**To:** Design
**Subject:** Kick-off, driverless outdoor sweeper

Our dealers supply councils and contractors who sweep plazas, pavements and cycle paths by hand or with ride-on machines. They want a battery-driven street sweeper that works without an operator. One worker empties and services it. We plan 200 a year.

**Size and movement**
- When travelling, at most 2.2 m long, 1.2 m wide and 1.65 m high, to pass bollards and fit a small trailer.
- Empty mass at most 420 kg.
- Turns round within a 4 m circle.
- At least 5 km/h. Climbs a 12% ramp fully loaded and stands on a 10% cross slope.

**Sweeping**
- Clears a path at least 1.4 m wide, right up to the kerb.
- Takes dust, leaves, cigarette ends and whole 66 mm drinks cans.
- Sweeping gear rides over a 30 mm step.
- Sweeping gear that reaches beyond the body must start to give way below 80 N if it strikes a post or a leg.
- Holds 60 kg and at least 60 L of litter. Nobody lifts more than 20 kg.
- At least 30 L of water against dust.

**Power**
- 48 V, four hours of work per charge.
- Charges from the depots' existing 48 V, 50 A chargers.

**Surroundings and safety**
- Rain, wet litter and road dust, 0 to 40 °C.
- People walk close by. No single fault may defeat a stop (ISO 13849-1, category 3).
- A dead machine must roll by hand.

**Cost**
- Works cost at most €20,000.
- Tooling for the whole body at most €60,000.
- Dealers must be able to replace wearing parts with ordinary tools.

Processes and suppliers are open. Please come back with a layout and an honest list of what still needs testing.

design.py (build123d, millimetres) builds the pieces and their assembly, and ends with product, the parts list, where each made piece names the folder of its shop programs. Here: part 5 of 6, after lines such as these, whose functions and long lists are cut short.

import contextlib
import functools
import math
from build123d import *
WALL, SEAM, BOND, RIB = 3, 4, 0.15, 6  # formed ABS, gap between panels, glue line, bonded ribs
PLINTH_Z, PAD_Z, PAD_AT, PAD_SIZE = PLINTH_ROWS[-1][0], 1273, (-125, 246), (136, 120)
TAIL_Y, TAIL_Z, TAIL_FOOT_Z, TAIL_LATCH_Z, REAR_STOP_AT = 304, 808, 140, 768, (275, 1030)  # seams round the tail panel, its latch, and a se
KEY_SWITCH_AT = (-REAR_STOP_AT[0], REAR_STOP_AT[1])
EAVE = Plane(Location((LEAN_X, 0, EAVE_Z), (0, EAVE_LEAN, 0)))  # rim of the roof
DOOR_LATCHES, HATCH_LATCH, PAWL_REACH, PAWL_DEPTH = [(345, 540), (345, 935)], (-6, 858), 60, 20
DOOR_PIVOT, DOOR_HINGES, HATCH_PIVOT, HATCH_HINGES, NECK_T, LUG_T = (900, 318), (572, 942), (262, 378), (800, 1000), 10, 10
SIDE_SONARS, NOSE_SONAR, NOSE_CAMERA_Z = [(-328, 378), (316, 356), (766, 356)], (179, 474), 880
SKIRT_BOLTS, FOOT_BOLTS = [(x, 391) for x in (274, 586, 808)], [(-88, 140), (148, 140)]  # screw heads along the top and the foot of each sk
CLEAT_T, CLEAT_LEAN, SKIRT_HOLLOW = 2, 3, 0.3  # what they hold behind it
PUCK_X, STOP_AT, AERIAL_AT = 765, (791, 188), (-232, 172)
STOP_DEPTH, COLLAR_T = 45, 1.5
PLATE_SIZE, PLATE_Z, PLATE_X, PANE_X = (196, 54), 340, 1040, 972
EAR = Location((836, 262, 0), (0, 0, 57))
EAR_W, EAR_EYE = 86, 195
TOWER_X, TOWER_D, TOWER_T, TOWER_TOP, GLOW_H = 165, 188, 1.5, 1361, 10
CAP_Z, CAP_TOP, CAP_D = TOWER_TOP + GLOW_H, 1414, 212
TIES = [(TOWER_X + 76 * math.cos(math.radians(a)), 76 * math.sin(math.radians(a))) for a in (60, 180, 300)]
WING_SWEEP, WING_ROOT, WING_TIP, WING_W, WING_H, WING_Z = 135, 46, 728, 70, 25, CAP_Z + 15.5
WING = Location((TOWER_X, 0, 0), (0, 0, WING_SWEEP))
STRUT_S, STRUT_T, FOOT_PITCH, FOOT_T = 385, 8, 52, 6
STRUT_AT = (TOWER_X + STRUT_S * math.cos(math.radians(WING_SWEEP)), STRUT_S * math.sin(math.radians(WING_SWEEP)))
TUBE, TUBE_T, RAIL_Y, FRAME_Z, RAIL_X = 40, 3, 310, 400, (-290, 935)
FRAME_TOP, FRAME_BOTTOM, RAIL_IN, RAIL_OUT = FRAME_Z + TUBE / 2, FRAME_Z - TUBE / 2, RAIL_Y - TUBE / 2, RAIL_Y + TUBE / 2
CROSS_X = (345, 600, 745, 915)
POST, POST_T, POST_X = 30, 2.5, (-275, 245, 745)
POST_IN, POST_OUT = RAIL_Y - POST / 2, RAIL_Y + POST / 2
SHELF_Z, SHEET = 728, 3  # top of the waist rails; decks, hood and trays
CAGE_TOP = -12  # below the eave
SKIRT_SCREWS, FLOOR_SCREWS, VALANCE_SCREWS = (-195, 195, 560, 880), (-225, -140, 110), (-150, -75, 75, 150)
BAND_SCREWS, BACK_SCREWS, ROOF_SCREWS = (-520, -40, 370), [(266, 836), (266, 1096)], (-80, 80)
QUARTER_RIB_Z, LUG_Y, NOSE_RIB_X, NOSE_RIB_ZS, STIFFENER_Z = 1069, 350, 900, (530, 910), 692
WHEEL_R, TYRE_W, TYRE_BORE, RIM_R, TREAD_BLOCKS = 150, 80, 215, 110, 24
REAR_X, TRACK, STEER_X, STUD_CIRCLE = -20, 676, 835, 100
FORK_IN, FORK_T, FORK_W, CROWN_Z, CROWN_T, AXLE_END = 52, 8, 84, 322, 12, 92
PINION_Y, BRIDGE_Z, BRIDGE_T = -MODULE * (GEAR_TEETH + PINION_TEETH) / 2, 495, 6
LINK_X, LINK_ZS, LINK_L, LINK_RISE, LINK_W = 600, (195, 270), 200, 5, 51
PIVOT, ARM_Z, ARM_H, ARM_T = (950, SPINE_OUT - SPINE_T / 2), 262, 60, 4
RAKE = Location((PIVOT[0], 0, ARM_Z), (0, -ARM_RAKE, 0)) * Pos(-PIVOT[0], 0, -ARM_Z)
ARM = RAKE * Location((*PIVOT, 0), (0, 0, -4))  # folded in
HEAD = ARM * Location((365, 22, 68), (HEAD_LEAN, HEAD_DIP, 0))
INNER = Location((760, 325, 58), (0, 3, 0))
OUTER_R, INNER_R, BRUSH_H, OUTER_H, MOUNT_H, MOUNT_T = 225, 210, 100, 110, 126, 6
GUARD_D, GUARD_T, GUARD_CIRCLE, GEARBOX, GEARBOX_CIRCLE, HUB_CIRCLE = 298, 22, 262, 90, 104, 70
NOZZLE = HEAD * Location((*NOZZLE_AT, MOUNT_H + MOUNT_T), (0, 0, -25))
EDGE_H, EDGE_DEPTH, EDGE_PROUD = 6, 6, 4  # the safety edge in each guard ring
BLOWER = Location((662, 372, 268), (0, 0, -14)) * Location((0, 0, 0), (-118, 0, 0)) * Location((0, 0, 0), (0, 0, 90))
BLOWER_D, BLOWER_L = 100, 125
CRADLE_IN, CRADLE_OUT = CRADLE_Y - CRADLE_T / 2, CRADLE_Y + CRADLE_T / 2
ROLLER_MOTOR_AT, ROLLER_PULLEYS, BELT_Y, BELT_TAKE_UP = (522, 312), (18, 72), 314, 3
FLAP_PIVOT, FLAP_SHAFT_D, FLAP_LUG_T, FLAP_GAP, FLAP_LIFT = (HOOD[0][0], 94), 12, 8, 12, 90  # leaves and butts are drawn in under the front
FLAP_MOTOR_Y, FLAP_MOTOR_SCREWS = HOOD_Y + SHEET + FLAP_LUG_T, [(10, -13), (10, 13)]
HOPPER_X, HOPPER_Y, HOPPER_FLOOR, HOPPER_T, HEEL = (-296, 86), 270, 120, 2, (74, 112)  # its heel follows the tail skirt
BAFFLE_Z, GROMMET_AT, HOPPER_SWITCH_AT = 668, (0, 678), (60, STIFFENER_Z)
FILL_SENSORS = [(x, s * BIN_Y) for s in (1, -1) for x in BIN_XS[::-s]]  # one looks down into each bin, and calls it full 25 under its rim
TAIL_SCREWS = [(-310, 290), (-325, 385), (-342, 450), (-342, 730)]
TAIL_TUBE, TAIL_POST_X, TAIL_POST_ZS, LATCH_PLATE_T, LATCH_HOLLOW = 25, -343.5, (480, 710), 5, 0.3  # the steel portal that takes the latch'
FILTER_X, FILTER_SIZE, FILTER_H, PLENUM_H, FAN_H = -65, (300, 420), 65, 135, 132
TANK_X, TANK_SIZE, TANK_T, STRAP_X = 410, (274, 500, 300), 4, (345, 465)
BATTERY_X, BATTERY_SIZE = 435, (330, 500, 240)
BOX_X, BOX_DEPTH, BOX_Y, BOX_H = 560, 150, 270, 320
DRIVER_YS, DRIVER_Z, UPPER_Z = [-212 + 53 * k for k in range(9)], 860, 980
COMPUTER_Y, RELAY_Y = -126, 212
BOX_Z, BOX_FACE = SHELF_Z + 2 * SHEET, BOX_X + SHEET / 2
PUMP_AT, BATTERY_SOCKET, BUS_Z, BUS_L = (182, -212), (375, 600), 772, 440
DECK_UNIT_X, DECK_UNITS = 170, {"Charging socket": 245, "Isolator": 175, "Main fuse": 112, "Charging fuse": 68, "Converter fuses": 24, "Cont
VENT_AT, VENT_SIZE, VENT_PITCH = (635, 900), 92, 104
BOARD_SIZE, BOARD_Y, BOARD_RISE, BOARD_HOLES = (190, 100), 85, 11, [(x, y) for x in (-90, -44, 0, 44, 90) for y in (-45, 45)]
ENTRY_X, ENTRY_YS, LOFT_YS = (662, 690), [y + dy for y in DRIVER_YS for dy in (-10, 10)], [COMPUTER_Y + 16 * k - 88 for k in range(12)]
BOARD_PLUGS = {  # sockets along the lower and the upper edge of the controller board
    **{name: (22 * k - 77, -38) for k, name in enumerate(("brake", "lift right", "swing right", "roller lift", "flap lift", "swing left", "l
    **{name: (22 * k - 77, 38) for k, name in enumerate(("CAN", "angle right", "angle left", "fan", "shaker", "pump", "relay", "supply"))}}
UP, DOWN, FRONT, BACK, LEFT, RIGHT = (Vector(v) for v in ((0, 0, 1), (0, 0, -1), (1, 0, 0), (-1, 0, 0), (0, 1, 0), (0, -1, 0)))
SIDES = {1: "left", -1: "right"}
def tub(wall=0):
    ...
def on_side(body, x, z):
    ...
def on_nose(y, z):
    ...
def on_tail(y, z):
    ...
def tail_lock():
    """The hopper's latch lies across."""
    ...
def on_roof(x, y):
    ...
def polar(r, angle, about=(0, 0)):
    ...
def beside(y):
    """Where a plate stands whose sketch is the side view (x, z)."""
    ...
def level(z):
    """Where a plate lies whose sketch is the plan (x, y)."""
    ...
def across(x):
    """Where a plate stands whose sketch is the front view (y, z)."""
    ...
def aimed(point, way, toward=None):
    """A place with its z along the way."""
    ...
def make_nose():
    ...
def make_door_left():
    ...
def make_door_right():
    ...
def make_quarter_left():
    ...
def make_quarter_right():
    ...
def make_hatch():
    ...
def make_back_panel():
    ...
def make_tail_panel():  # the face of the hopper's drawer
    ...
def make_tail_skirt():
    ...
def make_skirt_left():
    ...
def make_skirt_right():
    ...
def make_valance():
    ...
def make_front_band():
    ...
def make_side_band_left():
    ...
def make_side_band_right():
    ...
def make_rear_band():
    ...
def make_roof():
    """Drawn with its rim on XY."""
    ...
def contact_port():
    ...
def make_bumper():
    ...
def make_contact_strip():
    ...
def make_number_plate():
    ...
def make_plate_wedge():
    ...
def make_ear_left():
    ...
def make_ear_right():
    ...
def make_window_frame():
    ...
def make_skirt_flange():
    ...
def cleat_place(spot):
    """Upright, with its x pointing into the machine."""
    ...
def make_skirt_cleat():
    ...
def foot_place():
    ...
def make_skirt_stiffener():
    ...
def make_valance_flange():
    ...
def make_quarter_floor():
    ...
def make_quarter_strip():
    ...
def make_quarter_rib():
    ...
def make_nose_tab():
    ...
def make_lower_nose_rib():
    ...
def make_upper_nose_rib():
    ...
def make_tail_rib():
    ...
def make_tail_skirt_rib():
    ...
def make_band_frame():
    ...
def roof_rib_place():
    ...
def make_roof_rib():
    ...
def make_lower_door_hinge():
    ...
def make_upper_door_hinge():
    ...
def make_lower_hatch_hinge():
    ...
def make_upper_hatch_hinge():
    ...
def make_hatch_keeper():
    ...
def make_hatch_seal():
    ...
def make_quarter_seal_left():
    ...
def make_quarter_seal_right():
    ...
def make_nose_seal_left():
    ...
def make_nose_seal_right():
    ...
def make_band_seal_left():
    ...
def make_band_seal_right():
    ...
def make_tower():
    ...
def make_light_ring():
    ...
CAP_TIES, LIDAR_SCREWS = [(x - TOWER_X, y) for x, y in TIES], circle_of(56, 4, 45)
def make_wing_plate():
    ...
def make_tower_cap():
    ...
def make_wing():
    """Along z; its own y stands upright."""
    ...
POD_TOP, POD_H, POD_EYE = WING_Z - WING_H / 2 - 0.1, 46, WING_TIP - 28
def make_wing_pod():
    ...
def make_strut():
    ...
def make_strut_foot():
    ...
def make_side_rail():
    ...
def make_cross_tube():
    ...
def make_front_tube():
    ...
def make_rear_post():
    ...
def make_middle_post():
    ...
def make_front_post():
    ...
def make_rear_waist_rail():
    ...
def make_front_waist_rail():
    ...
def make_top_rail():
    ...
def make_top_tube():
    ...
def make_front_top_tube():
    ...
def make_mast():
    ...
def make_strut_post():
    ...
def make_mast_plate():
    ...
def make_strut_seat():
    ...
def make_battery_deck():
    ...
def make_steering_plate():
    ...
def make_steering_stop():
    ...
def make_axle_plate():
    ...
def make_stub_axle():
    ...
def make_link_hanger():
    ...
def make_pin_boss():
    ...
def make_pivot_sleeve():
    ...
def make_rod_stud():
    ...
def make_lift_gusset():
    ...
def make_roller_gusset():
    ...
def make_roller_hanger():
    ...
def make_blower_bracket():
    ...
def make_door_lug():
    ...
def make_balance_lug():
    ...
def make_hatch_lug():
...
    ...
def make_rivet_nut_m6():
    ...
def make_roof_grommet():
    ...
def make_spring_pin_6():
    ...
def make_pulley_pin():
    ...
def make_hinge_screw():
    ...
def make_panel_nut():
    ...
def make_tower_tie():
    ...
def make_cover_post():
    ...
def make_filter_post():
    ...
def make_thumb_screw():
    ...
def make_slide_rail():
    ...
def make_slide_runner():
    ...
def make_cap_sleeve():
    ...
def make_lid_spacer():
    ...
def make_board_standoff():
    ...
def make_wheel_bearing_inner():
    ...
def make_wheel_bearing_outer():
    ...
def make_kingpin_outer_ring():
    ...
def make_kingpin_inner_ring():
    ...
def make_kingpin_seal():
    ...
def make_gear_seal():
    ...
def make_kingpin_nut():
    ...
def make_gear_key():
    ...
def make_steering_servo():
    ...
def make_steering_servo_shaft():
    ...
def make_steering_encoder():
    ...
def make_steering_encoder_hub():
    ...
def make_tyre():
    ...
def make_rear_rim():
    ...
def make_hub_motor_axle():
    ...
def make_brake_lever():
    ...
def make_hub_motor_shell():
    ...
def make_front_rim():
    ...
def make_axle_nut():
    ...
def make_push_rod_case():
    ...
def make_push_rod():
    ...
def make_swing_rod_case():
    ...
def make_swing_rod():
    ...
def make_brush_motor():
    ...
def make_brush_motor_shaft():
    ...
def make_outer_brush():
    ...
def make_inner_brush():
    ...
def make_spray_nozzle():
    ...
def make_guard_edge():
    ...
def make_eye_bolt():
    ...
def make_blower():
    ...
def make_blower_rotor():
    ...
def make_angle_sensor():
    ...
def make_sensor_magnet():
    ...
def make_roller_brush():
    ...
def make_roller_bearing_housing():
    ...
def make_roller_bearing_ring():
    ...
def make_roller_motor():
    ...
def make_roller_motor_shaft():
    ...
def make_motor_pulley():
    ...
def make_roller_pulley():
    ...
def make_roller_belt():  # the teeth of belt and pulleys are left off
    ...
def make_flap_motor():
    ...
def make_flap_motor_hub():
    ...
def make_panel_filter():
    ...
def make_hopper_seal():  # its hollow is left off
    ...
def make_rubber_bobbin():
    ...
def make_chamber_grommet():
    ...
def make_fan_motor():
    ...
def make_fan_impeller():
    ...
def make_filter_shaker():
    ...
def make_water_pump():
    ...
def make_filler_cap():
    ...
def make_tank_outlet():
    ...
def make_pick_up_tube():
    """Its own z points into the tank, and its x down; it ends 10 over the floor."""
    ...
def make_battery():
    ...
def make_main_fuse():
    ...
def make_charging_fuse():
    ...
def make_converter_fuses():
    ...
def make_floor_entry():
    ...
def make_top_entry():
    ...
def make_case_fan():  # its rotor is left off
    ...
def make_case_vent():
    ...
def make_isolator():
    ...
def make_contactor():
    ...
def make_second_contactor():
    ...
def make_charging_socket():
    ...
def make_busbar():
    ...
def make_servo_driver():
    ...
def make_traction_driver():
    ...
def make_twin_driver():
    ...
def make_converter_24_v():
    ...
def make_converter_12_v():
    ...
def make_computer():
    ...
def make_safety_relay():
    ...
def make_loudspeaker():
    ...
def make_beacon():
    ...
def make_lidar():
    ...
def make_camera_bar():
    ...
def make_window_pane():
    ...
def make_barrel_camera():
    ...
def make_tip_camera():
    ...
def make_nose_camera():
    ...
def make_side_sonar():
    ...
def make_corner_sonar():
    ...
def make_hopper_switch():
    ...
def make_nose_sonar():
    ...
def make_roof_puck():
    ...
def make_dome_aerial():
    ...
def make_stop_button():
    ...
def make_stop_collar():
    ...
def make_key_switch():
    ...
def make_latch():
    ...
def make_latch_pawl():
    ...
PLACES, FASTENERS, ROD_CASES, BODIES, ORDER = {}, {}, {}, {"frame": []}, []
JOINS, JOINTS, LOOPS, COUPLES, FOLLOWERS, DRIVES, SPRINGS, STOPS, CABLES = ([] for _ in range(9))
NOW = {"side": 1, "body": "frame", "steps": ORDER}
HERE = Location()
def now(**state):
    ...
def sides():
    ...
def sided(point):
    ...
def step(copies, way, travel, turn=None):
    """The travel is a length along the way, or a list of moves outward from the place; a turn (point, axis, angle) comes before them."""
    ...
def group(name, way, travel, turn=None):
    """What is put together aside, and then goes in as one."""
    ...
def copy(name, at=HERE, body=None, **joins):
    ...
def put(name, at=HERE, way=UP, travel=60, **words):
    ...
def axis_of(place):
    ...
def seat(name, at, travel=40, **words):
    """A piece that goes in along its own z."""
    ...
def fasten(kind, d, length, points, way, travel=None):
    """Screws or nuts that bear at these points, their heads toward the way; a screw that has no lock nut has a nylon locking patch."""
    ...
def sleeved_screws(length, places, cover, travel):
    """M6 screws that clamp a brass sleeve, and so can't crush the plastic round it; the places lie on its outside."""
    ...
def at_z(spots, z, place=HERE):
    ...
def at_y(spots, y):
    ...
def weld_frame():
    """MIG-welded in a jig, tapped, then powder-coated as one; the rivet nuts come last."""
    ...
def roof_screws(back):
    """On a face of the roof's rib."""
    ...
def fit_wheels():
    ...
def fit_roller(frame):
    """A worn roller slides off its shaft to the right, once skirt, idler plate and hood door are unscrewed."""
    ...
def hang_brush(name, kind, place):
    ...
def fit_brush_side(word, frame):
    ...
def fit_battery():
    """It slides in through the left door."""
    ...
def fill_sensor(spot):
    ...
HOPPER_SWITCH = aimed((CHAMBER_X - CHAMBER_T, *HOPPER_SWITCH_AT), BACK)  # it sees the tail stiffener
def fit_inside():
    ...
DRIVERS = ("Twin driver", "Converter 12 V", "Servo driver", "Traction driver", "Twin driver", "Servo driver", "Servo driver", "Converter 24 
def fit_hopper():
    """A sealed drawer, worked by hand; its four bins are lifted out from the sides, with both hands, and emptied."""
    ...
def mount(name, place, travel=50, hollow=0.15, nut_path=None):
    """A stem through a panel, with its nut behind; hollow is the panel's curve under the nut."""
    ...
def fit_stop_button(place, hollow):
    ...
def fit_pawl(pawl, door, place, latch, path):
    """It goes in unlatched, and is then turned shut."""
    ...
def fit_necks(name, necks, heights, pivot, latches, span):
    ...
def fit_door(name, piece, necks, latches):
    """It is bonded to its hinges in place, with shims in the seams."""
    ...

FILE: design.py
def fit_skin():
    lock = tail_lock()
    with now(body="hopper"):
        for name, rib_name, screws in (("Tail panel", "Tail rib", TAIL_SCREWS[2:]), ("Tail skirt", "Tail skirt rib", TAIL_SCREWS[:2])):
            with group(name.lower(), BACK, 150):
                sheet = put(name)
                for _ in sides():
                    put(rib_name, beside(HOPPER_Y + RIB / 2), FRONT, glue=sheet)
            for _ in sides():
                fasten("Button screw", 4, 14, at_y(screws, HOPPER_Y + RIB), LEFT)
        over_edge = [axis_of(lock) * -22, UP * 60, BACK * 150]
        fit_pawl("hopper latch", "hopper", lock, mount("Latch", lock, 25, LATCH_HOLLOW + LATCH_PLATE_T, over_edge), over_edge)
    necks = {}
    for word in sides():
        if word == "left":
            necks["hatch"] = fit_necks("hatch", ("Lower hatch hinge", "Upper hatch hinge"), HATCH_HINGES, HATCH_PIVOT, [HATCH_LATCH], 60)
        with group(f"quarter {word}", LEFT, 200):
            sheet = put(f"Quarter {word}")
            for name in (f"Quarter seal {word}", "Hatch seal")[:1 + (word == "left")]:
                put(name, HERE, RIGHT, glue=sheet)
            ribs = (("Quarter floor", FRAME_TOP + RIB / 2), ("Quarter rib", QUARTER_RIB_Z), ("Hatch keeper", HATCH_LATCH[1]))[:2 + (word == "left")]
            floor, *_ = [put(name, level(z), RIGHT, 150, glue=sheet) for name, z in ribs]
            put("Quarter strip", beside(RAIL_OUT + RIB / 2), DOWN, glue=floor)
        fasten("Screw", 5, 16, [(x, RAIL_OUT + RIB, FRAME_Z) for x in FLOOR_SCREWS], LEFT, 150)
        with group(f"skirt {word}", LEFT, 200):
            flange = put("Skirt flange", level(FRAME_BOTTOM - RIB / 2), RIGHT, 150, glue=put(f"Skirt {word}"))
            for spot in SKIRT_BOLTS:
                put("Skirt cleat", cleat_place(spot), RIGHT, 150, glue=flange)
            put("Skirt stiffener", foot_place() * level(-WALL - SKIRT_HOLLOW - SHEET / 2), RIGHT)
            for spots, grip in ((SKIRT_BOLTS, WALL + BOND + CLEAT_T), (FOOT_BOLTS, WALL + SKIRT_HOLLOW + SHEET)):
                for place in (on_side(tub, *spot) for spot in spots):
                    fasten("Button screw", 5, 14, [place.position], axis_of(place))
                    fasten("Nut", 5, None, at_z([(0, 0)], -grip - 0.06, place), -axis_of(place))
            mount("Corner sonar", on_side(tub, *SIDE_SONARS[0]), 25, 1.27)
            for spot in SIDE_SONARS[1:]:
                mount("Side sonar", on_side(tub, *spot), 25, 0.1)
        fasten("Screw", 5, 16, [(x, RAIL_Y, FRAME_BOTTOM - RIB) for x in SKIRT_SCREWS], DOWN, 360)
        hang_brush(f"inner brush {word}", "Inner brush", INNER)
        fasten("Screw", 5, 12, [(x, LUG_Y, QUARTER_RIB_Z + RIB / 2) for x in POST_X[:2]], UP)
        if word == "left":
            fit_door("hatch", "Hatch", necks["hatch"], [HATCH_LATCH])
            fit_battery()
        necks[word] = fit_necks(f"door {word}", ("Lower door hinge", "Upper door hinge"), DOOR_HINGES, DOOR_PIVOT, DOOR_LATCHES, 75)
    with group("valance", FRONT, 100):
        sheet = put("Valance")
        put("Valance flange", level(FRAME_BOTTOM - RIB / 2), BACK, 200, glue=sheet)
        put("Contact strip", HERE, FRONT, 150, glue=sheet)
        put("Bumper", HERE, FRONT, 150, glue=sheet)
        wedges = [put("Plate wedge", beside(70), FRONT, glue=sheet) for _ in sides()]
        put("Number plate", Pos(0, 0, PLATE_Z) * across(PLATE_X + 1), FRONT, glue=wedges)
    fasten("Screw", 5, 16, [(CROSS_X[3], y, FRAME_BOTTOM - RIB) for y in VALANCE_SCREWS], DOWN, 360)
    with group("nose", FRONT, 250):  # four screws in the open doors free it, and lay bare the lid of the electronics
        sheet = put("Nose")
        for word in sides():
            put(f"Nose seal {word}", HERE, RIGHT, glue=sheet)
        for name, z in zip(("Lower nose rib", "Upper nose rib"), NOSE_RIB_ZS):
            shelf = put(name, level(z), BACK, 200, glue=sheet)
            for _ in sides():
                put("Nose tab", Pos(0, POST_OUT + RIB / 2, z), BACK, 200, glue=shelf)
        mount("Nose camera", on_nose(0, NOSE_CAMERA_Z))
        for _ in sides():
            mount("Nose sonar", on_nose(*NOSE_SONAR), 50, 0.3)
    for _ in sides():
        fasten("Screw", 5, 16, [(POST_X[2], POST_OUT + RIB, z) for z in NOSE_RIB_ZS], LEFT, 150)
    with group("band", UP, 150):
        ring_frame = put("Band frame", EAVE.location * level(CAGE_TOP + RIB / 2))
        front = put("Front band", HERE, FRONT, 150, glue=ring_frame)
        put("Rear band", HERE, BACK, 100, glue=ring_frame)
        for word in sides():
            put(f"Band seal {word}", HERE, RIGHT, glue=put(f"Side band {word}", HERE, LEFT, glue=ring_frame))
    fasten("Screw", 5, 16, at_z([(u, s * RAIL_Y) for u in BAND_SCREWS for s in SIDES], CAGE_TOP + RIB, EAVE.location), EAVE.z_dir)
    for word in sides():
        fit_door(f"door {word}", f"Door {word}", necks[word], DOOR_LATCHES)
    with group("roof", EAVE.z_dir, 200):
        roof = put("Roof", EAVE.location)
        mount("Roof puck", on_roof(PUCK_X, 0))
        fit_stop_button(on_roof(*STOP_AT), 0.15)
        mount("Dome aerial", on_roof(*AERIAL_AT))
        put("Roof rib", roof_rib_place(), DOWN, [BACK * 30, DOWN * 150], glue=roof)
        for word in sides():
            with group(f"ear {word}", Plane(EAR).x_dir + UP, 100):
                put("Barrel camera", EAR * aimed((EAR_EYE, 0, 1083), DOWN), DOWN, glue=put(f"Ear {word}", EAR, glue=roof))
    fasten("Screw", 5, 16, roof_screws(-RIB / 2), EAVE.x_dir, 260)
    with group("window", FRONT, 80):
        bezel = put("Window frame", glue=front)
        put("Camera bar", aimed((PANE_X, 0, 1050), FRONT), FRONT, glue=bezel)
        put("Window pane", HERE, FRONT, glue=bezel)
    plinth = Pos(TOWER_X, 0, PLINTH_Z)
    step([copy("Tower tie", Pos(*spot, PLINTH_Z)) for spot in TIES], UP, 20)
    put("Roof grommet", plinth * Pos(-35, 0), glue=roof)
    put("Loudspeaker", plinth * Pos(38, 0), glue=roof)
    ring_at = Pos(TOWER_X, 0, TOWER_TOP)
    put("Beacon", ring_at, glue=put("Light ring", ring_at, glue=put("Tower", plinth * Rot(0, 0, 180), UP, 100, glue=roof)))
    out, ahead = Plane(WING).x_dir, -Plane(WING).y_dir
    with group("wings", UP, 100):
        plate = put("Wing plate", Pos(TOWER_X, 0) * level(CAP_Z + SHEET / 2))
        wings = [put("Wing", aimed((TOWER_X, 0, WING_Z), out, ahead), weld=plate) for _ in sides()]
        for _, wing in zip(sides(), wings):
            put("Strut foot", Pos(STRUT_AT) * level(PAD_Z + FOOT_T / 2), DOWN, weld=put("Strut", WING, DOWN, weld=wing))
        for _, wing in zip(sides(), wings):
            put("Barrel camera", WING * aimed((POD_EYE, 0, POD_TOP - POD_H + 3), DOWN), DOWN, glue=put("Wing pod", WING, DOWN, glue=wing))
            seat("Tip camera", aimed((WING * Pos(WING_TIP - 35, -WING_W / 2, WING_Z)).position, ahead, UP), glue=wing)
    with group("lidar", UP, 60):
        cap = put("Tower cap", Pos(TOWER_X, 0))
        step([copy("Cap sleeve", Pos(*spot, CAP_Z + SHEET), press=cap) for spot in TIES], UP, 60)
        put("Lidar", Pos(TOWER_X, 0, CAP_TOP))
        fasten("Screw", 4, 8, at_z(LIDAR_SCREWS, CAP_TOP - WALL, Pos(TOWER_X, 0)), DOWN, 50)
    fasten("Screw", 6, 16, at_z(TIES, CAP_Z + 2 * SHEET + 1), UP, 60)
    for _ in sides():
        fasten("Button screw", 6, 16, [(STRUT_AT[0] + k * FOOT_PITCH / 2, STRUT_AT[1], PAD_Z + FOOT_T) for k in (-1, 1)], UP, 150)
    with group("back panel", BACK, 150):  # comes off by itself, for the fan
        back = put("Back panel")
        fit_stop_button(on_tail(*REAR_STOP_AT) * Pos(0, 0, 0.2), 0.8)
        mount("Key switch", on_tail(*KEY_SWITCH_AT) * Pos(0, 0, 0.15), hollow=0.3)
    for _ in sides():
        sleeved_screws(16, [on_tail(*spot) for spot in BACK_SCREWS], back, 25)


@functools.cache
def assemble():
    frame = weld_frame()
    fit_wheels()
    fit_roller(frame)
    for word in sides():
        fit_brush_side(word, frame)
    fit_inside()
    fit_hopper()
    fit_skin()
    lay_cables()


def copies(name, piece):
    return [place * piece for place in PLACES[name]]


# ================================================================ Cables and hoses
def cable(d, *runs, finish="black rubber"):
    """Each run is a body and the corners along which the cable is laid; between two runs it hangs free. Ties and plugs are left off"""
    through = []
    for body, *corners in runs:
        spots = [Vector(c) for c in corners]
        ways = [(b - a).normalized() for a, b in zip(spots, spots[1:])]
        marks = [(spots[0], ways[0])]
        for corner, a, b in zip(spots[1:], ways, ways[1:]):
            lead = 3.4 * d * math.tan(math.radians(a.get_angle(b)) / 2)
            marks += [(corner - a * lead, a), (corner + b * lead, b)]
        through += [[body, sided(spot), sided(way)] for spot, way in marks + [(spots[-1], ways[-1])]]
    CABLES.append({"d": d, "finish": finish, "through": through})


def on(place, *spots):
    return [(place * Pos(*spot)).position for spot in spots]


SOCKET_X, LOW_SOCKET, HIGH_SOCKET, PLUG_X = BOX_FACE + 68, DRIVER_Z - 32, UPPER_Z - 22, BOX_FACE + BOARD_RISE + 12
LANE_Z, LOFT_Z, RISER_X = 682, 1090, 244  # under the shelf, over the tank, and between shelf and filter deck


def from_driver(y):
    return [(SOCKET_X, y, LOW_SOCKET - 5), (ENTRY_X[0], y, LOW_SOCKET - 5)]


def from_above(start, y, row=1):
    """From a socket of the upper row down to a hole in the floor of the case; the socket's side is never mirrored."""
    x, u, z = start
    u *= NOW["side"]
    return [(x, u, z), (ENTRY_X[row], u, z), (ENTRY_X[row], u, 905), (ENTRY_X[row], y, 770)]


def to_loft(k):
    """From the computer up through the top of the case."""
    y = LOFT_YS[k] * NOW["side"]
    return [(SOCKET_X, y, HIGH_SOCKET + 6), (ENTRY_X[0], y, HIGH_SOCKET + 6), (ENTRY_X[0], y, 1075 + k % 3 * 7)]


def plug(name):
    u, v = BOARD_PLUGS[name]
    return PLUG_X, BOARD_Y + u, UPPER_Z + v


def port(k):
    return SOCKET_X, COMPUTER_Y + 14 * k, HIGH_SOCKET - 5


def stem_end(place, depth, lead=18):
    return on(place, (0, 0, -depth - lead), (0, 0, -depth))


def rod_lead(name):
    """Into the back of a push rod's gear housing."""
    return (f"{name} case", *on(ROD_CASES[name], (-6, 0, 44), (17, 0, 44)))


def down_hanger(y, *corners):
    """Down the front of the cross tube, then by corners (x from the hanger, z) to the pivots of the lift links, from where a lead swings with them."""
    return [(LINK_X + x, y, z) for x, z in ((corners[0][0], FRAME_TOP + 30), *corners)]


def from_busbar(y):
    return [(BOX_FACE + 26, y, BUS_Z), (ENTRY_X[0], y, BUS_Z)]


def relay(dy, dz=0):
    return SOCKET_X, RELAY_Y + dy, HIGH_SOCKET + dz


def terminal(name, dy):
    """On top of a unit behind the hatch."""
    high = {"Charging socket": 34, "Isolator": 68, "Contactor": 78, "Second contactor": 78}.get(name, 44)
    return DECK_UNIT_X - 17, DECK_UNITS[name] + dy, DECK_TOP + high


def down_riser(start, z, low=LANE_Z):
    """From such a terminal over the deck's edge, and down."""
    x, y, _ = start
    return [start, (x, y, z), (RISER_X, y, z), (RISER_X, y, low)]


def pole(dz, x=BATTERY_SOCKET[0] - 28):
    return x, BATTERY_SIZE[1] / 2 + 13, BATTERY_SOCKET[1] + dz


def jumper(d, a, b, reach):
    """Between two sockets in the case."""
    cable(d, ("frame", a, (reach, *a[1:]), (reach, *b[1:]), b))


def lay_power():
    red = "#c0281e rubber"
    cable(9, ("frame", *down_riser(terminal("Main fuse", -8), 830, pole(14)[2]), pole(14, RISER_X), pole(14)), finish=red)
    for d, a, b, z in ((9, ("Main fuse", 8), ("Isolator", 8), 870), (9, ("Isolator", -6), ("Contactor", 12), 860), (9, ("Contactor", -12), ("Second contactor", -12), 865), (9, ("Isolator", 19), ("Converter fuses", 10), 885),
                       (9, ("Isolator", -18), ("Charging fuse", 8), 845), (7, ("Charging fuse", -8), ("Charging socket", -8), 900)):
        a, b = terminal(*a), terminal(*b)
        cable(d, ("frame", a, (*a[:2], z), (*b[:2], z), b), finish=red)
    cable(9, ("frame", *from_busbar(116), (662, 116, LANE_Z), *down_riser(terminal("Second contactor", 12), 850)[::-1]), finish=red)
    cable(9, ("frame", *from_busbar(63), (662, 63, LANE_Z), (225, 63, LANE_Z), pole(-6, 225), pole(-6)))
    cable(7, ("frame", *down_riser(terminal("Charging socket", 12), 810, pole(-16)[2]), pole(-16, 300), pole(-16)))
    for y, dy in ((-169, -10), (169, -2)):
        cable(4, ("frame", *from_driver(y), (662, y, LANE_Z), *down_riser(terminal("Converter fuses", dy), 815)[::-1]), finish=red)
    for name, y in zip(DRIVERS, DRIVER_YS):  # plus and minus from the busbar; the converters take only their return from it
        for inward, finish in ((8, "black rubber"), (16, red))[:1 + ("driver" in name)]:
            u = y - math.copysign(inward, y)
            cable(6 if "driver" in name else 4, ("frame", (BOX_FACE + 14, u, BUS_Z + 18), (BOX_FACE + 14, u, DRIVER_Z - 50)), finish=finish)
    for a, b in [(DRIVER_YS[a], DRIVER_YS[b]) for a, b in ((0, 2), (2, 3), (3, 4), (4, 5), (5, 6), (6, 8))]:  # CAN and safe torque off, from driver to driver
        jumper(5, (SOCKET_X, a + 4, LOW_SOCKET + 6), (SOCKET_X, b - 4, LOW_SOCKET + 6), SOCKET_X + (18 if b - a < 60 else 42))
    jumper(7, (SOCKET_X, 159, LOW_SOCKET), plug("supply"), 680)
    jumper(7, plug("relay"), relay(-11), 660)
    jumper(6, (SOCKET_X, -159, LOW_SOCKET), port(-6), 652)
    jumper(4, plug("CAN"), port(6), 656)
    jumper(4, port(5), (SOCKET_X, -53, LOW_SOCKET), 648)
    fan = (VENT_AT[0] + 36, 26.5 - BOX_Y, VENT_AT[1] - 36)
    cable(3, ("frame", plug("fan"), (fan[0], *plug("fan")[1:]), (fan[0], -200, fan[2]), fan))
    cable(4, ("frame", *from_above(port(4), -10), (690, -10, LANE_Z), (235, -10, LANE_Z), pole(23, 235), pole(23)))


def over_relay(dy, dz, z):
    """From the safety relay up through the top of the case."""
    return [relay(dy, dz), (ENTRY_X[0], RELAY_Y + dy, HIGH_SOCKET + dz), (ENTRY_X[0], RELAY_Y + dy, z)]


def into_chamber(dy):
    y, z = GROMMET_AT
    return [(210, y + dy, z), (90, y + dy, z)]


def lay_stop_chain():
    jumper(4, relay(-4, -6), (SOCKET_X, -63, LOW_SOCKET), 675)
    jumper(3, port(-5), relay(-4, 6), 684)
    for name, dy, y in (("Contactor", 4.5, 12.3), ("Second contactor", 0, 7.7)):  # two leads, so that no short can hold both; they share a grommet
        cable(4, ("frame", *from_above(relay(dy), y), (690, y, LANE_Z), *down_riser(terminal(name, 0), 840)[::-1]))
    button = stem_end(on_roof(*STOP_AT), STOP_DEPTH)
    cable(4, ("frame", *over_relay(9, 0, 1140), (700, 170, 1140), (775, 170, 1140), (830, 170, 1110), (830, 188, 1075), (button[0].X - 4, 188, 1075), *button))
    for dy, spot in ((-7, REAR_STOP_AT), (-15, KEY_SWITCH_AT)):
        cable(4, ("frame", *over_relay(dy, 7, 1080), (-180, math.copysign(240, spot[0]), 1080), *stem_end(on_tail(*spot), STOP_DEPTH, 30)))
    pilot = terminal("Charging socket", 2)
    cable(4, ("frame", *over_relay(1, 7, 1080), (*pilot[:2], 1080), pilot))
    lead = stem_end(contact_port(), -BOND, 45)
    cable(4, ("frame", *from_above(relay(12, -6), 222), (690, 222, LANE_Z), (720, 165, LANE_Z), (915, 155, LANE_Z), (915, 155, 455), (lead[0].X, lead[0].Y, 445), *lead))
    cable(4, ("frame", *from_above(relay(5, -6), -116, 0), (662, -116, LANE_Z), *into_chamber(4), *stem_end(HOPPER_SWITCH, 16, 40)))
    taps = [on(fill_sensor(spot), (k * 5, 0, -42), (k * 5, 0, -22)) for spot in FILL_SENSORS for k in (1, -1)]  # the bus runs from one fill sensor to the next
    cable(3, ("frame", *from_above(port(-4), -222), (690, -222, LANE_Z), *into_chamber(-4), *taps[0]))
    for out, into in zip(taps[1::2], taps[2::2]):
        cable(3, ("frame", *out[::-1], *into))


def lay_drives():
    king, lead = Pos(STEER_X, 0), PUMP_AT[1] - 47
    cable(7, ("frame", *from_driver(-96), (662, -96, 640), (STEER_X - 30, PINION_Y, 640)))
    cable(4, ("frame", *from_above(port(3), -43), (690, -43, 620), (760, 0, BRIDGE_Z + 14), (STEER_X - 29, 0, BRIDGE_Z + 14)))
    for d, lead_out, y, dx in ((9, from_driver(-43), -43, 3), (4, from_above(plug("brake"), -63, 0), -63, -5)):  # the hub motor and its brake
        slack = [(662, y, 490), (632, y - 25, 430), (632, y - 25, 345), (690, y - 25, 340)]  # hangs untied, and pays out as the fork turns
        cable(d, ("frame", *lead_out, *slack), ("fork", *on(king * Pos(dx, 0), (-84, 0, 338), (-62, 52, 338), (0, 90, 320), (0, 126, 240), (0, 126, WHEEL_R), (0, AXLE_END, WHEEL_R))))
    cable(8, ("frame", *from_driver(96), (662, 96, 560), (690, 40, 470), (690, 40, 400)), ("cradle", (560, 50, ROLLER_MOTOR_AT[1]), (ROLLER_MOTOR_AT[0], 70, ROLLER_MOTOR_AT[1]), (ROLLER_MOTOR_AT[0], CRADLE_IN - 165, ROLLER_MOTOR_AT[1])))
    cable(5, ("frame", *from_above(plug("roller lift"), -63), (690, -63, 690), (709, -133, 645), (709, -133, 612)), rod_lead("roller lift"))
    cable(7, ("frame", *from_driver(43), (662, 43, LANE_Z), (RISER_X, 28, LANE_Z), (RISER_X, 28, 1035), (FILTER_X, 0, 1035), (FILTER_X, 0, FAN_TOP - SHEET)))
    cable(4, ("frame", *from_above(plug("shaker"), 43), (690, 43, LANE_Z - 10), (RISER_X, 150, LANE_Z - 10), (RISER_X, *SHAKER_LEAD), (60, *SHAKER_LEAD), (20, 0, 830), (FILTER_X + 35, 0, 830)))
    flap = (FLAP_PIVOT[0] + 56, FLAP_MOTOR_Y + 0.5, FLAP_PIVOT[1])
    start = plug("flap lift")
    cable(5, ("frame", start, (FLAP_HOLE[0], *start[1:]), (FLAP_HOLE[0], start[1], 905), (*FLAP_HOLE, 770), (*FLAP_HOLE, 640), (626, 150, 450), (626, 150, 370), (LINK_X - 26, 190, 330),
              (LINK_X - 26, 190, 140), (flap[0], 205, flap[2] + 6), flap))
    cable(4, ("frame", *from_above(plug("pump"), 63), (690, 63, LANE_Z + 10), (RISER_X, lead, LANE_Z + 10), (RISER_X, lead, 820), (PUMP_AT[0], lead, 820), (PUMP_AT[0], lead, DECK_TOP + 66)))
    z = DECK_TOP + TANK_SIZE[2] / 2 + OUTLET_AT[1]
    cable(12, ("frame", (TANK_X - TANK_SIZE[0] / 2 - 22, OUTLET_AT[0], z), (PUMP_AT[0] + 30, OUTLET_AT[0], z)), finish="clear")


def lay_side(word):
    carriage, arm, head, s = f"carriage {word}", f"arm {word}", f"head {word}", NOW["side"]
    gland = [(-84, 0, MOUNT_H + MOUNT_T + 152), (-52, 0, MOUNT_H + MOUNT_T + 152)]
    cable(7, ("frame", *from_driver(222), (662, 222, 560), *down_hanger(282, (26, 370), (-14, 345), (-14, 281), (14, 276))), (carriage, *on(INNER, *gland)))
    cable(7, ("frame", *from_driver(202), (662, 202, 560), *down_hanger(264, (26, 312), (44, 296))), (carriage, (770, 264, 316), (790, 264, 322), (828, 286, 305), (850, 286, 268)),
          (arm, *on(ARM, (55, 36, 258), (95, 30, 280), (215, 30, 290), (240, 15, 335))), (head, *on(HEAD, *gland)))
    outlet = s * (PUMP_AT[1] + 20 + 10 * s)
    cable(6, ("frame", (PUMP_AT[0] + 30, outlet, 760), (RISER_X, outlet, 760), (RISER_X, outlet, LANE_Z + 10), (320, 240, LANE_Z + 10), (640, 240, LANE_Z + 10), (640, 240, 560), *down_hanger(268, (34, 324), (52, 308))),
          (carriage, (770, 268, 328), (790, 268, 334), (838, 296, 305), (857, 296, 270)),
          (arm, *on(ARM, (58, 46, 258), (98, 39, 280), (215, 39, 300), (250, -25, 315))), (head, *on(NOZZLE, (-40, 0, 90), (0, 0, 72), (0, 0, 38))), finish="#d8dce0 plastic")
    cable(6, ("frame", *from_driver(10), (662, 10, 620), (662, 262, 565), (662, 262, 362), *on(BLOWER, (0, 3 - BLOWER_D / 2, -50), (0, 3 - BLOWER_D / 2, 0))))
    cable(5, ("frame", *from_above(plug(f"lift {word}"), 202), (690, 202, 640), (790, 240, 600), (815, 253, 585)), rod_lead(f"lift {word}"))
    cable(5, ("frame", *from_above(plug(f"swing {word}"), 169), (690, 169, 580), (665, 172, 540), *down_hanger(180, (26, 365), (-14, 320), (-14, 230), (10, 219))), rod_lead(f"swing {word}"))
    cable(4, ("frame", *from_above(plug(f"angle {word}"), 149), (690, 149, 620), (645, 186, 560), *down_hanger(194, (26, 365), (0, 335), (0, 165)), (LINK_X + 14, 202, 150)),
          (carriage, *on(RAKE, (760, 206, 200), (860, 188, 200), (912, PIVOT[1], 192), (PIVOT[0] - 18, PIVOT[1], 192))))
    edge = [(*polar(GUARD_D / 2 + out, 160), MOUNT_H - GUARD_T / 2) for out in (24, EDGE_PROUD)]
    cable(3, ("frame", *from_above(relay(-8 + 4 * s, -6), 149, 0), (662, 149, 640), (662, 212, 540), *down_hanger(271, (26, 312), (44, 296))), (carriage, (770, 271, 316), (788, 271, 322), (826, 292, 299), (844, 292, 266)),
          (arm, *on(ARM, (55, 42, 254), (95, 36, 272), (150, 50, 272))), (head, *on(HEAD, *edge)))
    rear, middle, front = (stem_end(on_side(tub, *spot), 22, 14) for spot in SIDE_SONARS)
    cable(3, ("frame", *from_above(port(1.5 * s - 1.5), 116), (690, 116, 600), (710, 276, 520), (710, 276, 370), (710, 374, 366), *front))
    cable(3, ("frame", *[p + DOWN * 5 for p in front[::-1]], (700, 380, 356), (400, 380, 356), *middle))
    cable(3, ("frame", *[p + DOWN * 5 for p in middle[::-1]], (200, 372, 356), (-255, 355, 360), *rear))
    cable(3, ("frame", *from_above(port(0.5 * s - 1.5), 96), (690, 96, LANE_Z), (915, 177, LANE_Z), (915, 177, 474), *stem_end(on_nose(*NOSE_SONAR), 22)))
    cable(3, ("frame", *to_loft(4 + 4 * s), (690, 162, 1138), (775, 162, 1138), *on(EAR, (-25, 0, 1138), (EAR_EYE - 20, 0, 1143), (EAR_EYE, 0, 1131), (EAR_EYE, 0, 1119))))
    mast = lambda dx: [(TOWER_X - 35 + dx, 6, LOFT_Z), (TOWER_X - 35 + dx, 6, 1320), (TOWER_X - 6 + dx, 6, 1360), (TOWER_X - 6 + dx, 6, WING_Z)]
    cable(3, ("frame", *to_loft(4 + 3 * s), *mast(3), *on(WING, (45, -3, WING_Z), (WING_TIP - 90, 12, WING_Z), (WING_TIP - 35, 12, WING_Z), (WING_TIP - 35, 18 - WING_W / 2, WING_Z))))
    cable(3, ("frame", *to_loft(4 + 2 * s), *mast(-3), *on(WING, (45, 3, WING_Z + 4), (POD_EYE, 0, WING_Z + 4), (POD_EYE, 0, POD_TOP - 7))))


def lay_roof():
    x = TOWER_X - 35
    cable(5, ("frame", *to_loft(4), (x, 0, LOFT_Z), (x, 0, 1320), (TOWER_X, 0, 1365), (TOWER_X, 0, CAP_TOP)))
    cable(3, ("frame", *to_loft(5), (x + 7, 0, LOFT_Z), (x + 7, 0, 1301), (TOWER_X + 18, 0, 1301)))
    lamp, glow = plug("beacon"), TOWER_TOP + GLOW_H / 2
    cable(3, ("frame", lamp, (ENTRY_X[0], *lamp[1:]), (ENTRY_X[0], lamp[1], 1080), (x - 7, 0, LOFT_Z), (x - 7, 0, 1320), (TOWER_X, 50, glow), (TOWER_X, TOWER_D / 2 - 10.5, glow)))
    aerial, puck = stem_end(on_roof(*AERIAL_AT), 18), stem_end(on_roof(PUCK_X, 0), 20, 14)
    cable(3, ("frame", *to_loft(3), (AERIAL_AT[0], AERIAL_AT[1], LOFT_Z), *aerial))
    cable(3, ("frame", *to_loft(9), (690, 0, puck[0].Z), *puck))
    cable(4, ("frame", *to_loft(10), (690, -178, 1138), (800, -178, 1138), (850, -40, 1050), (927, -40, 1050)))
    cable(3, ("frame", *to_loft(11), (690, -170, 1148), (810, -170, 1148), (860, 0, 880), *stem_end(on_nose(0, NOSE_CAMERA_Z), 30)))


def lay_cables():
    lay_power()
    lay_stop_chain()
    lay_drives()
    for word in sides():
        lay_side(word)
    lay_roof()


if __name__ == "__main__":
    assemble()
    assembly = Compound(children=[
        *copies("Side rail", make_side_rail()),  # Side rail
        *copies("Cross tube", make_cross_tube()),  # Cross tube
        *copies("Front tube", make_front_tube()),  # Front tube
        *copies("Battery deck", make_battery_deck()),  # Battery deck
        *copies("Steering plate", make_steering_plate()),  # Steering plate
        *copies("Steering stop", make_steering_stop()),  # Steering stop
        *copies("Hood side", make_hood_side()),  # Hood side
        *copies("Hood", make_hood()),  # Hood
        *copies("Throat plate", make_throat_plate()),  # Throat plate
        *copies("Throat lip", make_throat_lip()),  # Throat lip
        *copies("Roller gusset", make_roller_gusset()),  # Roller gusset
        *copies("Rod stud", make_rod_stud()),  # Rod stud
        *copies("Axle plate", make_axle_plate()),  # Axle plate
        *copies("Stub axle", make_stub_axle()),  # Stub axle
        *copies("Roller hanger", make_roller_hanger()),  # Roller hanger
        *copies("Blower bracket", make_blower_bracket()),  # Blower bracket
        *copies("Link hanger", make_link_hanger()),  # Link hanger
        *copies("Pin boss", make_pin_boss()),  # Pin boss
        *copies("Lift gusset", make_lift_gusset()),  # Lift gusset
        *copies("Rear post", make_rear_post()),  # Rear post
        *copies("Middle post", make_middle_post()),  # Middle post
        *copies("Slide plate", make_slide_plate()),  # Slide plate
        *copies("Front post", make_front_post()),  # Front post
        *copies("Rear waist rail", make_rear_waist_rail()),  # Rear waist rail
        *copies("Front waist rail", make_front_waist_rail()),  # Front waist rail
        *copies("Lower back bracket", make_lower_back_bracket()),  # Lower back bracket
        *copies("Upper back bracket", make_upper_back_bracket()),  # Upper back bracket
        *copies("Top rail", make_top_rail()),  # Top rail
        *copies("Door lug", make_door_lug()),  # Door lug
        *copies("Lower keeper", make_lower_keeper()),  # Lower keeper
        *copies("Upper keeper", make_upper_keeper()),  # Upper keeper
        *copies("Rib lug", make_rib_lug()),  # Rib lug
        *copies("Hatch lug", make_hatch_lug()),  # Hatch lug
        *copies("Top tube", make_top_tube()),  # Top tube
        *copies("Front top tube", make_front_top_tube()),  # Front top tube
        *copies("Mast", make_mast()),  # Mast
        *copies("Mast plate", make_mast_plate()),  # Mast plate
        *copies("Strut post", make_strut_post()),  # Strut post
        *copies("Strut seat", make_strut_seat()),  # Strut seat
        *copies("Rivet nut M5", make_rivet_nut_m5()),  # Rivet nut M5
        *copies("Rivet nut M6", make_rivet_nut_m6()),  # Rivet nut M6
        *copies("Rivet nut M4", make_rivet_nut_m4()),  # Rivet nut M4
        *copies("Rear hub", make_rear_hub()),  # Rear hub
        *copies("Wheel bearing inner", make_wheel_bearing_inner()),  # Wheel bearing inner
        *copies("Wheel bearing outer", make_wheel_bearing_outer()),  # Wheel bearing outer
        *copies("Circlip 25", make_circlip_25()),  # Circlip 25
        *copies("Rear rim", make_rear_rim()),  # Rear rim
        *copies("Tyre", make_tyre()),  # Tyre
        *copies("Screw M10x20", make_screw(10, 20)),  # Screw M10x20
        *copies("Kingpin housing", make_kingpin_housing()),  # Kingpin housing
        *copies("Screw M8x20", make_screw(8, 20)),  # Screw M8x20
        *copies("Kingpin outer ring", make_kingpin_outer_ring()),  # Kingpin outer ring
        *copies("Kingpin inner ring", make_kingpin_inner_ring()),  # Kingpin inner ring
        *copies("Kingpin seal", make_kingpin_seal()),  # Kingpin seal
        *copies("Gear seal", make_gear_seal()),  # Gear seal
        *copies("Fork crown", make_fork_crown()),  # Fork crown
        *copies("Fork leg", make_fork_leg()),  # Fork leg
        *copies("Kingpin", make_kingpin()),  # Kingpin
        *copies("Gear key", make_gear_key()),  # Gear key
        *copies("Steering gear", make_steering_gear()),  # Steering gear
        *copies("Kingpin nut", make_kingpin_nut()),  # Kingpin nut
        *copies("Hub motor axle", make_hub_motor_axle()),  # Hub motor axle
        *copies("Hub motor shell", make_hub_motor_shell()),  # Hub motor shell
        *copies("Front rim", make_front_rim()),  # Front rim
        *copies("Button screw M6x12", make_button_screw(6, 12)),  # Button screw M6x12
        *copies("Axle nut", make_axle_nut()),  # Axle nut
        *copies("Torque arm", make_torque_arm()),  # Torque arm

        *copies("Steering bridge", make_steering_bridge()),  # Steering bridge
        *copies("Screw M6x14", make_screw(6, 14)),  # Screw M6x14
        *copies("Steering servo", make_steering_servo()),  # Steering servo
        *copies("Steering servo shaft", make_steering_servo_shaft()),  # Steering servo shaft
        *copies("Steering pinion", make_steering_pinion()),  # Steering pinion
        *copies("End washer", make_end_washer()),  # End washer
        *copies("Screw M5x12", make_screw(5, 12)),  # Screw M5x12
        *copies("Screw M6x16", make_screw(6, 16)),  # Screw M6x16
        *copies("Steering encoder", make_steering_encoder()),  # Steering encoder
        *copies("Steering encoder hub", make_steering_encoder_hub()),  # Steering encoder hub
        *copies("Set screw M4x5", make_set_screw(4, 5)),  # Set screw M4x5
        *copies("Screw M4x8", make_screw(4, 8)),  # Screw M4x8
        *copies("Cross flap", make_cross_flap()),  # Cross flap
        *copies("Cross flap strip", make_cross_flap_strip()),  # Cross flap strip
        *copies("Button screw M5x16", make_button_screw(5, 16)),  # Button screw M5x16
        *copies("Nut M5", make_nut(5)),  # Nut M5
        *copies("Hood door", make_hood_door()),  # Hood door
        *copies("Side flap", make_side_flap()),  # Side flap
        *copies("Side flap strip", make_side_flap_strip()),  # Side flap strip
        *copies("Button screw M5x14", make_button_screw(5, 14)),  # Button screw M5x14
        *copies("Cradle tube", make_cradle_tube()),  # Cradle tube
        *copies("Cradle lever", make_cradle_lever()),  # Cradle lever
        *copies("Motor arm", make_motor_arm()),  # Motor arm
        *copies("Cradle arm", make_cradle_arm()),  # Cradle arm
        *copies("Bush 12", make_bush_12()),  # Bush 12
        *copies("Roller motor", make_roller_motor()),  # Roller motor
        *copies("Roller motor shaft", make_roller_motor_shaft()),  # Roller motor shaft
        *copies("Button screw M6x16", make_button_screw(6, 16)),  # Button screw M6x16
        *copies("Link pin", make_link_pin()),  # Link pin
        *copies("E-clip", make_e_clip()),  # E-clip
        *copies("Roller shaft", make_roller_shaft()),  # Roller shaft
        *copies("Roller plug", make_roller_plug()),  # Roller plug
        *copies("Spring pin 6", make_spring_pin_6()),  # Spring pin 6
        *copies("Roller bearing housing", make_roller_bearing_housing()),  # Roller bearing housing
        *copies("Roller bearing ring", make_roller_bearing_ring()),  # Roller bearing ring
        *copies("Screw M8x16", make_screw(8, 16)),  # Screw M8x16
        *copies("Motor pulley", make_motor_pulley()),  # Motor pulley
        *copies("Roller pulley", make_roller_pulley()),  # Roller pulley
        *copies("Pulley pin", make_pulley_pin()),  # Pulley pin
        *copies("Set screw M5x6", make_set_screw(5, 6)),  # Set screw M5x6
        *copies("Roller belt", make_roller_belt()),  # Roller belt
        *copies("Cover post", make_cover_post()),  # Cover post
        *copies("Belt cover", make_belt_cover()),  # Belt cover
        *copies("Cap sleeve", make_cap_sleeve()),  # Cap sleeve
        *copies("Roller brush", make_roller_brush()),  # Roller brush
        *copies("Idler plug", make_idler_plug()),  # Idler plug
        *copies("Idler plate", make_idler_plate()),  # Idler plate
        *copies("Push rod case", make_push_rod_case()),  # Push rod case
        *copies("Push rod", make_push_rod()),  # Push rod
        *copies("Float eye", make_float_eye()),  # Float eye
        *copies("Float shoe", make_float_shoe()),  # Float shoe
        *copies("Carriage spine", make_carriage_spine()),  # Carriage spine
        *copies("Pivot sleeve", make_pivot_sleeve()),  # Pivot sleeve
        *copies("Anchor plate", make_anchor_plate()),  # Anchor plate
        *copies("Sensor plate", make_sensor_plate()),  # Sensor plate
        *copies("Inner brush mount", make_inner_brush_mount()),  # Inner brush mount
        *copies("Bush 20", make_bush_20()),  # Bush 20
        *copies("Lift link", make_lift_link()),  # Lift link
        *copies("Angle sensor", make_angle_sensor()),  # Angle sensor
        *copies("Button screw M4x8", make_button_screw(4, 8)),  # Button screw M4x8
        *copies("Brush motor", make_brush_motor()),  # Brush motor
        *copies("Brush motor shaft", make_brush_motor_shaft()),  # Brush motor shaft
        *copies("Screw M6x70", make_screw(6, 70)),  # Screw M6x70
        *copies("Brush hub", make_brush_hub()),  # Brush hub
        *copies("Arm channel", make_arm_channel()),  # Arm channel
        *copies("Pin collar", make_pin_collar()),  # Pin collar
        *copies("Peg", make_peg()),  # Peg
        *copies("Swing crank", make_swing_crank()),  # Swing crank
        *copies("Swing pin", make_swing_pin()),  # Swing pin
        *copies("Sensor magnet", make_sensor_magnet()),  # Sensor magnet
        *copies("Circlip 20", make_circlip_20()),  # Circlip 20
        *copies("Arm tube", make_arm_tube()),  # Arm tube
        *copies("Arm flange", make_arm_flange()),  # Arm flange
        *copies("Head sleeve", make_head_sleeve()),  # Head sleeve
        *copies("Head bush", make_head_bush()),  # Head bush
        *copies("Bolt sleeve", make_bolt_sleeve()),  # Bolt sleeve
        *copies("Head plate", make_head_plate()),  # Head plate
        *copies("Head pin", make_head_pin()),  # Head pin
        *copies("Head disc", make_head_disc()),  # Head disc
        *copies("Guard ring", make_guard_ring()),  # Guard ring
        *copies("Button screw M5x35", make_button_screw(5, 35)),  # Button screw M5x35
        *copies("Spray nozzle", make_spray_nozzle()),  # Spray nozzle
        *copies("Outer brush", make_outer_brush()),  # Outer brush
        *copies("Screw M8x55", make_screw(8, 55)),  # Screw M8x55
        *copies("Nut M8", make_nut(8)),  # Nut M8
        *copies("Yield spring", make_yield_spring()),  # Yield spring
        *copies("Swing rod case", make_swing_rod_case()),  # Swing rod case
        *copies("Swing rod", make_swing_rod()),  # Swing rod
        *copies("Inner brush", make_inner_brush()),  # Inner brush
        *copies("Blower", make_blower()),  # Blower
        *copies("Blower rotor", make_blower_rotor()),  # Blower rotor
        *copies("Screw M6x12", make_screw(6, 12)),  # Screw M6x12
        *copies("Contactor", make_contactor()),  # Contactor
        *copies("Second contactor", make_second_contactor()),  # Second contactor
        *copies("Screw M4x10", make_screw(4, 10)),  # Screw M4x10
        *copies("Filter deck", make_filter_deck()),  # Filter deck
        *copies("Top gasket", make_top_gasket()),  # Top gasket
        *copies("Screw M5x14", make_screw(5, 14)),  # Screw M5x14
        *copies("Panel filter", make_panel_filter()),  # Panel filter
        *copies("Filter post", make_filter_post()),  # Filter post
        *copies("Shaker frame", make_shaker_frame()),  # Shaker frame
        *copies("Filter shaker", make_filter_shaker()),  # Filter shaker
        *copies("Screw M4x6", make_screw(4, 6)),  # Screw M4x6
        *copies("Plenum", make_plenum()),  # Plenum
        *copies("Plenum end", make_plenum_end()),  # Plenum end
        *copies("Plenum front", make_plenum_front()),  # Plenum front
        *copies("Filter door", make_filter_door()),  # Filter door
        *copies("Filter pad", make_filter_pad()),  # Filter pad
        *copies("Thumb screw", make_thumb_screw()),  # Thumb screw
        *copies("Fan box", make_fan_box()),  # Fan box
        *copies("Fan box end", make_fan_box_end()),  # Fan box end
        *copies("Fan motor", make_fan_motor()),  # Fan motor
        *copies("Fan impeller", make_fan_impeller()),  # Fan impeller
        *copies("Screw M5x10", make_screw(5, 10)),  # Screw M5x10
        *copies("Water pump", make_water_pump()),  # Water pump
        *copies("Main fuse", make_main_fuse()),  # Main fuse
        *copies("Charging fuse", make_charging_fuse()),  # Charging fuse
        *copies("Converter fuses", make_converter_fuses()),  # Converter fuses
        *copies("Isolator", make_isolator()),  # Isolator
        *copies("Charging socket", make_charging_socket()),  # Charging socket
        *copies("Shelf", make_shelf()),  # Shelf
        *copies("Tank stop", make_tank_stop()),  # Tank stop
        *copies("Water tank", make_water_tank()),  # Water tank
        *copies("Filler cap", make_filler_cap()),  # Filler cap
        *copies("Tank outlet", make_tank_outlet()),  # Tank outlet
        *copies("Pick-up tube", make_pick_up_tube()),  # Pick-up tube
        *copies("Tank strap", make_tank_strap()),  # Tank strap
        *copies("Electronics case", make_electronics_case()),  # Electronics case
        *copies("Case floor", make_case_floor()),  # Case floor
        *copies("Case top", make_case_top()),  # Case top
        *copies("Floor entry", make_floor_entry()),  # Floor entry
        *copies("Top entry", make_top_entry()),  # Top entry
        *copies("Case fan", make_case_fan()),  # Case fan
        *copies("Case vent", make_case_vent()),  # Case vent
        *copies("Board standoff", make_board_standoff()),  # Board standoff
        *copies("Twin driver", make_twin_driver()),  # Twin driver
        *copies("Converter 12 V", make_converter_12_v()),  # Converter 12 V
        *copies("Servo driver", make_servo_driver()),  # Servo driver
        *copies("Traction driver", make_traction_driver()),  # Traction driver
        *copies("Converter 24 V", make_converter_24_v()),  # Converter 24 V
        *copies("Computer", make_computer()),  # Computer
        *copies("Safety relay", make_safety_relay()),  # Safety relay
        *copies("Busbar", make_busbar()),  # Busbar
        *copies("Controller board", make_controller_board()),  # Controller board
        *copies("Screw M3x6", make_screw(3, 6)),  # Screw M3x6
        *copies("Case lid", make_case_lid()),  # Case lid
        *copies("Button screw M4x16", make_button_screw(4, 16)),  # Button screw M4x16
        *copies("Hopper wrap", make_hopper_wrap()),  # Hopper wrap
        *copies("Hopper front", make_hopper_front()),  # Hopper front
        *copies("Hopper baffle", make_hopper_baffle()),  # Hopper baffle
        *copies("Hopper side", make_hopper_side()),  # Hopper side
        *copies("Hopper lid", make_hopper_lid()),  # Hopper lid
        *copies("Slide rail", make_slide_rail()),  # Slide rail
        *copies("Slide runner", make_slide_runner()),  # Slide runner
        *copies("Hopper switch", make_hopper_switch()),  # Hopper switch
        *copies("Bin wrap", make_bin_wrap()),  # Bin wrap
        *copies("Bin side", make_bin_side()),  # Bin side
        *copies("Bin handle", make_bin_handle()),  # Bin handle
        *copies("Tail panel", make_tail_panel()),  # Tail panel
        *copies("Tail rib", make_tail_rib()),  # Tail rib
        *copies("Tail stiffener", make_tail_stiffener()),  # Tail stiffener
        *copies("Button screw M4x14", make_button_screw(4, 14)),  # Button screw M4x14
        *copies("Tail skirt", make_tail_skirt()),  # Tail skirt
        *copies("Tail skirt rib", make_tail_skirt_rib()),  # Tail skirt rib
        *copies("Skirt left", make_skirt_left()),  # Skirt left
        *copies("Skirt flange", make_skirt_flange()),  # Skirt flange
        *copies("Side sonar", make_side_sonar()),  # Side sonar
        *copies("Corner sonar", make_corner_sonar()),  # Corner sonar
        *copies("Panel nut", make_panel_nut()),  # Panel nut
        *copies("Screw M5x16", make_screw(5, 16)),  # Screw M5x16
        *copies("Hatch", make_hatch()),  # Hatch
        *copies("Lower hatch hinge", make_lower_hatch_hinge()),  # Lower hatch hinge
        *copies("Upper hatch hinge", make_upper_hatch_hinge()),  # Upper hatch hinge
        *copies("Latch", make_latch()),  # Latch
        *copies("Latch pawl", make_latch_pawl()),  # Latch pawl
        *copies("Hinge screw", make_hinge_screw()),  # Hinge screw
        *copies("Quarter left", make_quarter_left()),  # Quarter left
        *copies("Quarter floor", make_quarter_floor()),  # Quarter floor
        *copies("Quarter strip", make_quarter_strip()),  # Quarter strip
        *copies("Quarter rib", make_quarter_rib()),  # Quarter rib
        *copies("Hatch keeper", make_hatch_keeper()),  # Hatch keeper
        *copies("Battery", make_battery()),  # Battery
        *copies("Door left", make_door_left()),  # Door left
        *copies("Lower door hinge", make_lower_door_hinge()),  # Lower door hinge
        *copies("Upper door hinge", make_upper_door_hinge()),  # Upper door hinge
        *copies("Skirt right", make_skirt_right()),  # Skirt right
        *copies("Quarter right", make_quarter_right()),  # Quarter right
        *copies("Door right", make_door_right()),  # Door right
        *copies("Valance", make_valance()),  # Valance
        *copies("Valance flange", make_valance_flange()),  # Valance flange
        *copies("Bumper", make_bumper()),  # Bumper
        *copies("Contact strip", make_contact_strip()),  # Contact strip
        *copies("Plate wedge", make_plate_wedge()),  # Plate wedge
        *copies("Number plate", make_number_plate()),  # Number plate
        *copies("Nose", make_nose()),  # Nose
        *copies("Lower nose rib", make_lower_nose_rib()),  # Lower nose rib
        *copies("Upper nose rib", make_upper_nose_rib()),  # Upper nose rib
        *copies("Nose tab", make_nose_tab()),  # Nose tab
        *copies("Nose camera", make_nose_camera()),  # Nose camera
        *copies("Nose sonar", make_nose_sonar()),  # Nose sonar
        *copies("Band frame", make_band_frame()),  # Band frame
        *copies("Front band", make_front_band()),  # Front band
        *copies("Rear band", make_rear_band()),  # Rear band
        *copies("Side band left", make_side_band_left()),  # Side band left
        *copies("Side band right", make_side_band_right()),  # Side band right
        *copies("Roof", make_roof()),  # Roof
        *copies("Roof puck", make_roof_puck()),  # Roof puck
        *copies("Stop button", make_stop_button()),  # Stop button
        *copies("Stop collar", make_stop_collar()),  # Stop collar
        *copies("Dome aerial", make_dome_aerial()),  # Dome aerial
        *copies("Roof rib", make_roof_rib()),  # Roof rib
        *copies("Ear left", make_ear_left()),  # Ear left
        *copies("Barrel camera", make_barrel_camera()),  # Barrel camera
        *copies("Ear right", make_ear_right()),  # Ear right
        *copies("Window frame", make_window_frame()),  # Window frame
        *copies("Camera bar", make_camera_bar()),  # Camera bar
        *copies("Window pane", make_window_pane()),  # Window pane
        *copies("Tower tie", make_tower_tie()),  # Tower tie
        *copies("Roof grommet", make_roof_grommet()),  # Roof grommet
        *copies("Loudspeaker", make_loudspeaker()),  # Loudspeaker
        *copies("Tower", make_tower()),  # Tower
        *copies("Light ring", make_light_ring()),  # Light ring
        *copies("Beacon", make_beacon()),  # Beacon
        *copies("Wing plate", make_wing_plate()),  # Wing plate
        *copies("Wing", make_wing()),  # Wing
        *copies("Strut", make_strut()),  # Strut
        *copies("Strut foot", make_strut_foot()),  # Strut foot
        *copies("Wing pod", make_wing_pod()),  # Wing pod
        *copies("Tip camera", make_tip_camera()),  # Tip camera
        *copies("Tower cap", make_tower_cap()),  # Tower cap
        *copies("Lidar", make_lidar()),  # Lidar
        *copies("Back panel", make_back_panel()),  # Back panel
        *copies("Screw M4x16", make_screw(4, 16)),  # Screw M4x16
        *copies("Button screw M6x10", make_button_screw(6, 10)),  # Button screw M6x10
        *copies("Hatch seal", make_hatch_seal()),  # Hatch seal
        *copies("Quarter seal left", make_quarter_seal_left()),  # Quarter seal left
        *copies("Quarter seal right", make_quarter_seal_right()),  # Quarter seal right
        *copies("Nose seal left", make_nose_seal_left()),  # Nose seal left
        *copies("Nose seal right", make_nose_seal_right()),  # Nose seal right
        *copies("Band seal left", make_band_seal_left()),  # Band seal left
        *copies("Band seal right", make_band_seal_right()),  # Band seal right
        *copies("Flap motor", make_flap_motor()),  # Flap motor
        *copies("Flap motor hub", make_flap_motor_hub()),  # Flap motor hub
        *copies("Front flap", make_front_flap()),  # Front flap
        *copies("Flap lug", make_flap_lug()),  # Flap lug
        *copies("Flap shaft", make_flap_shaft()),  # Flap shaft
        *copies("Screw M4x30", make_screw(4, 30)),  # Screw M4x30
        *copies("Chamber seat", make_chamber_seat()),  # Chamber seat
        *copies("Chamber side", make_chamber_side()),  # Chamber side
        *copies("Chamber back", make_chamber_back()),  # Chamber back
        *copies("Chamber rim", make_chamber_rim()),  # Chamber rim
        *copies("Tail post", make_tail_post()),  # Tail post
        *copies("Latch plate", make_latch_plate()),  # Latch plate
        *copies("Hopper seal", make_hopper_seal()),  # Hopper seal
        *copies("Rubber bobbin", make_rubber_bobbin()),  # Rubber bobbin
        *copies("Chamber grommet", make_chamber_grommet()),  # Chamber grommet
        *copies("Beater", make_beater()),  # Beater
        *copies("Case sill", make_case_sill()),  # Case sill
        *copies("Lid gasket", make_lid_gasket()),  # Lid gasket
        *copies("Lid spacer", make_lid_spacer()),  # Lid spacer
        *copies("Yield lever", make_yield_lever()),  # Yield lever
        *copies("Balance lug", make_balance_lug()),  # Balance lug
        *copies("Balance spring", make_balance_spring()),  # Balance spring
        *copies("Guard edge", make_guard_edge()),  # Guard edge
        *copies("Eye bolt", make_eye_bolt()),  # Eye bolt
        *copies("Brake lever", make_brake_lever()),  # Brake lever
        *copies("Key switch", make_key_switch()),  # Key switch
        *copies("Skirt cleat", make_skirt_cleat()),  # Skirt cleat
        *copies("Skirt stiffener", make_skirt_stiffener()),  # Skirt stiffener
        *copies("Bin wall", make_bin_wall()),  # Bin wall
        *copies("Long divider", make_long_divider()),  # Long divider
        *copies("Cross divider", make_cross_divider()),  # Cross divider
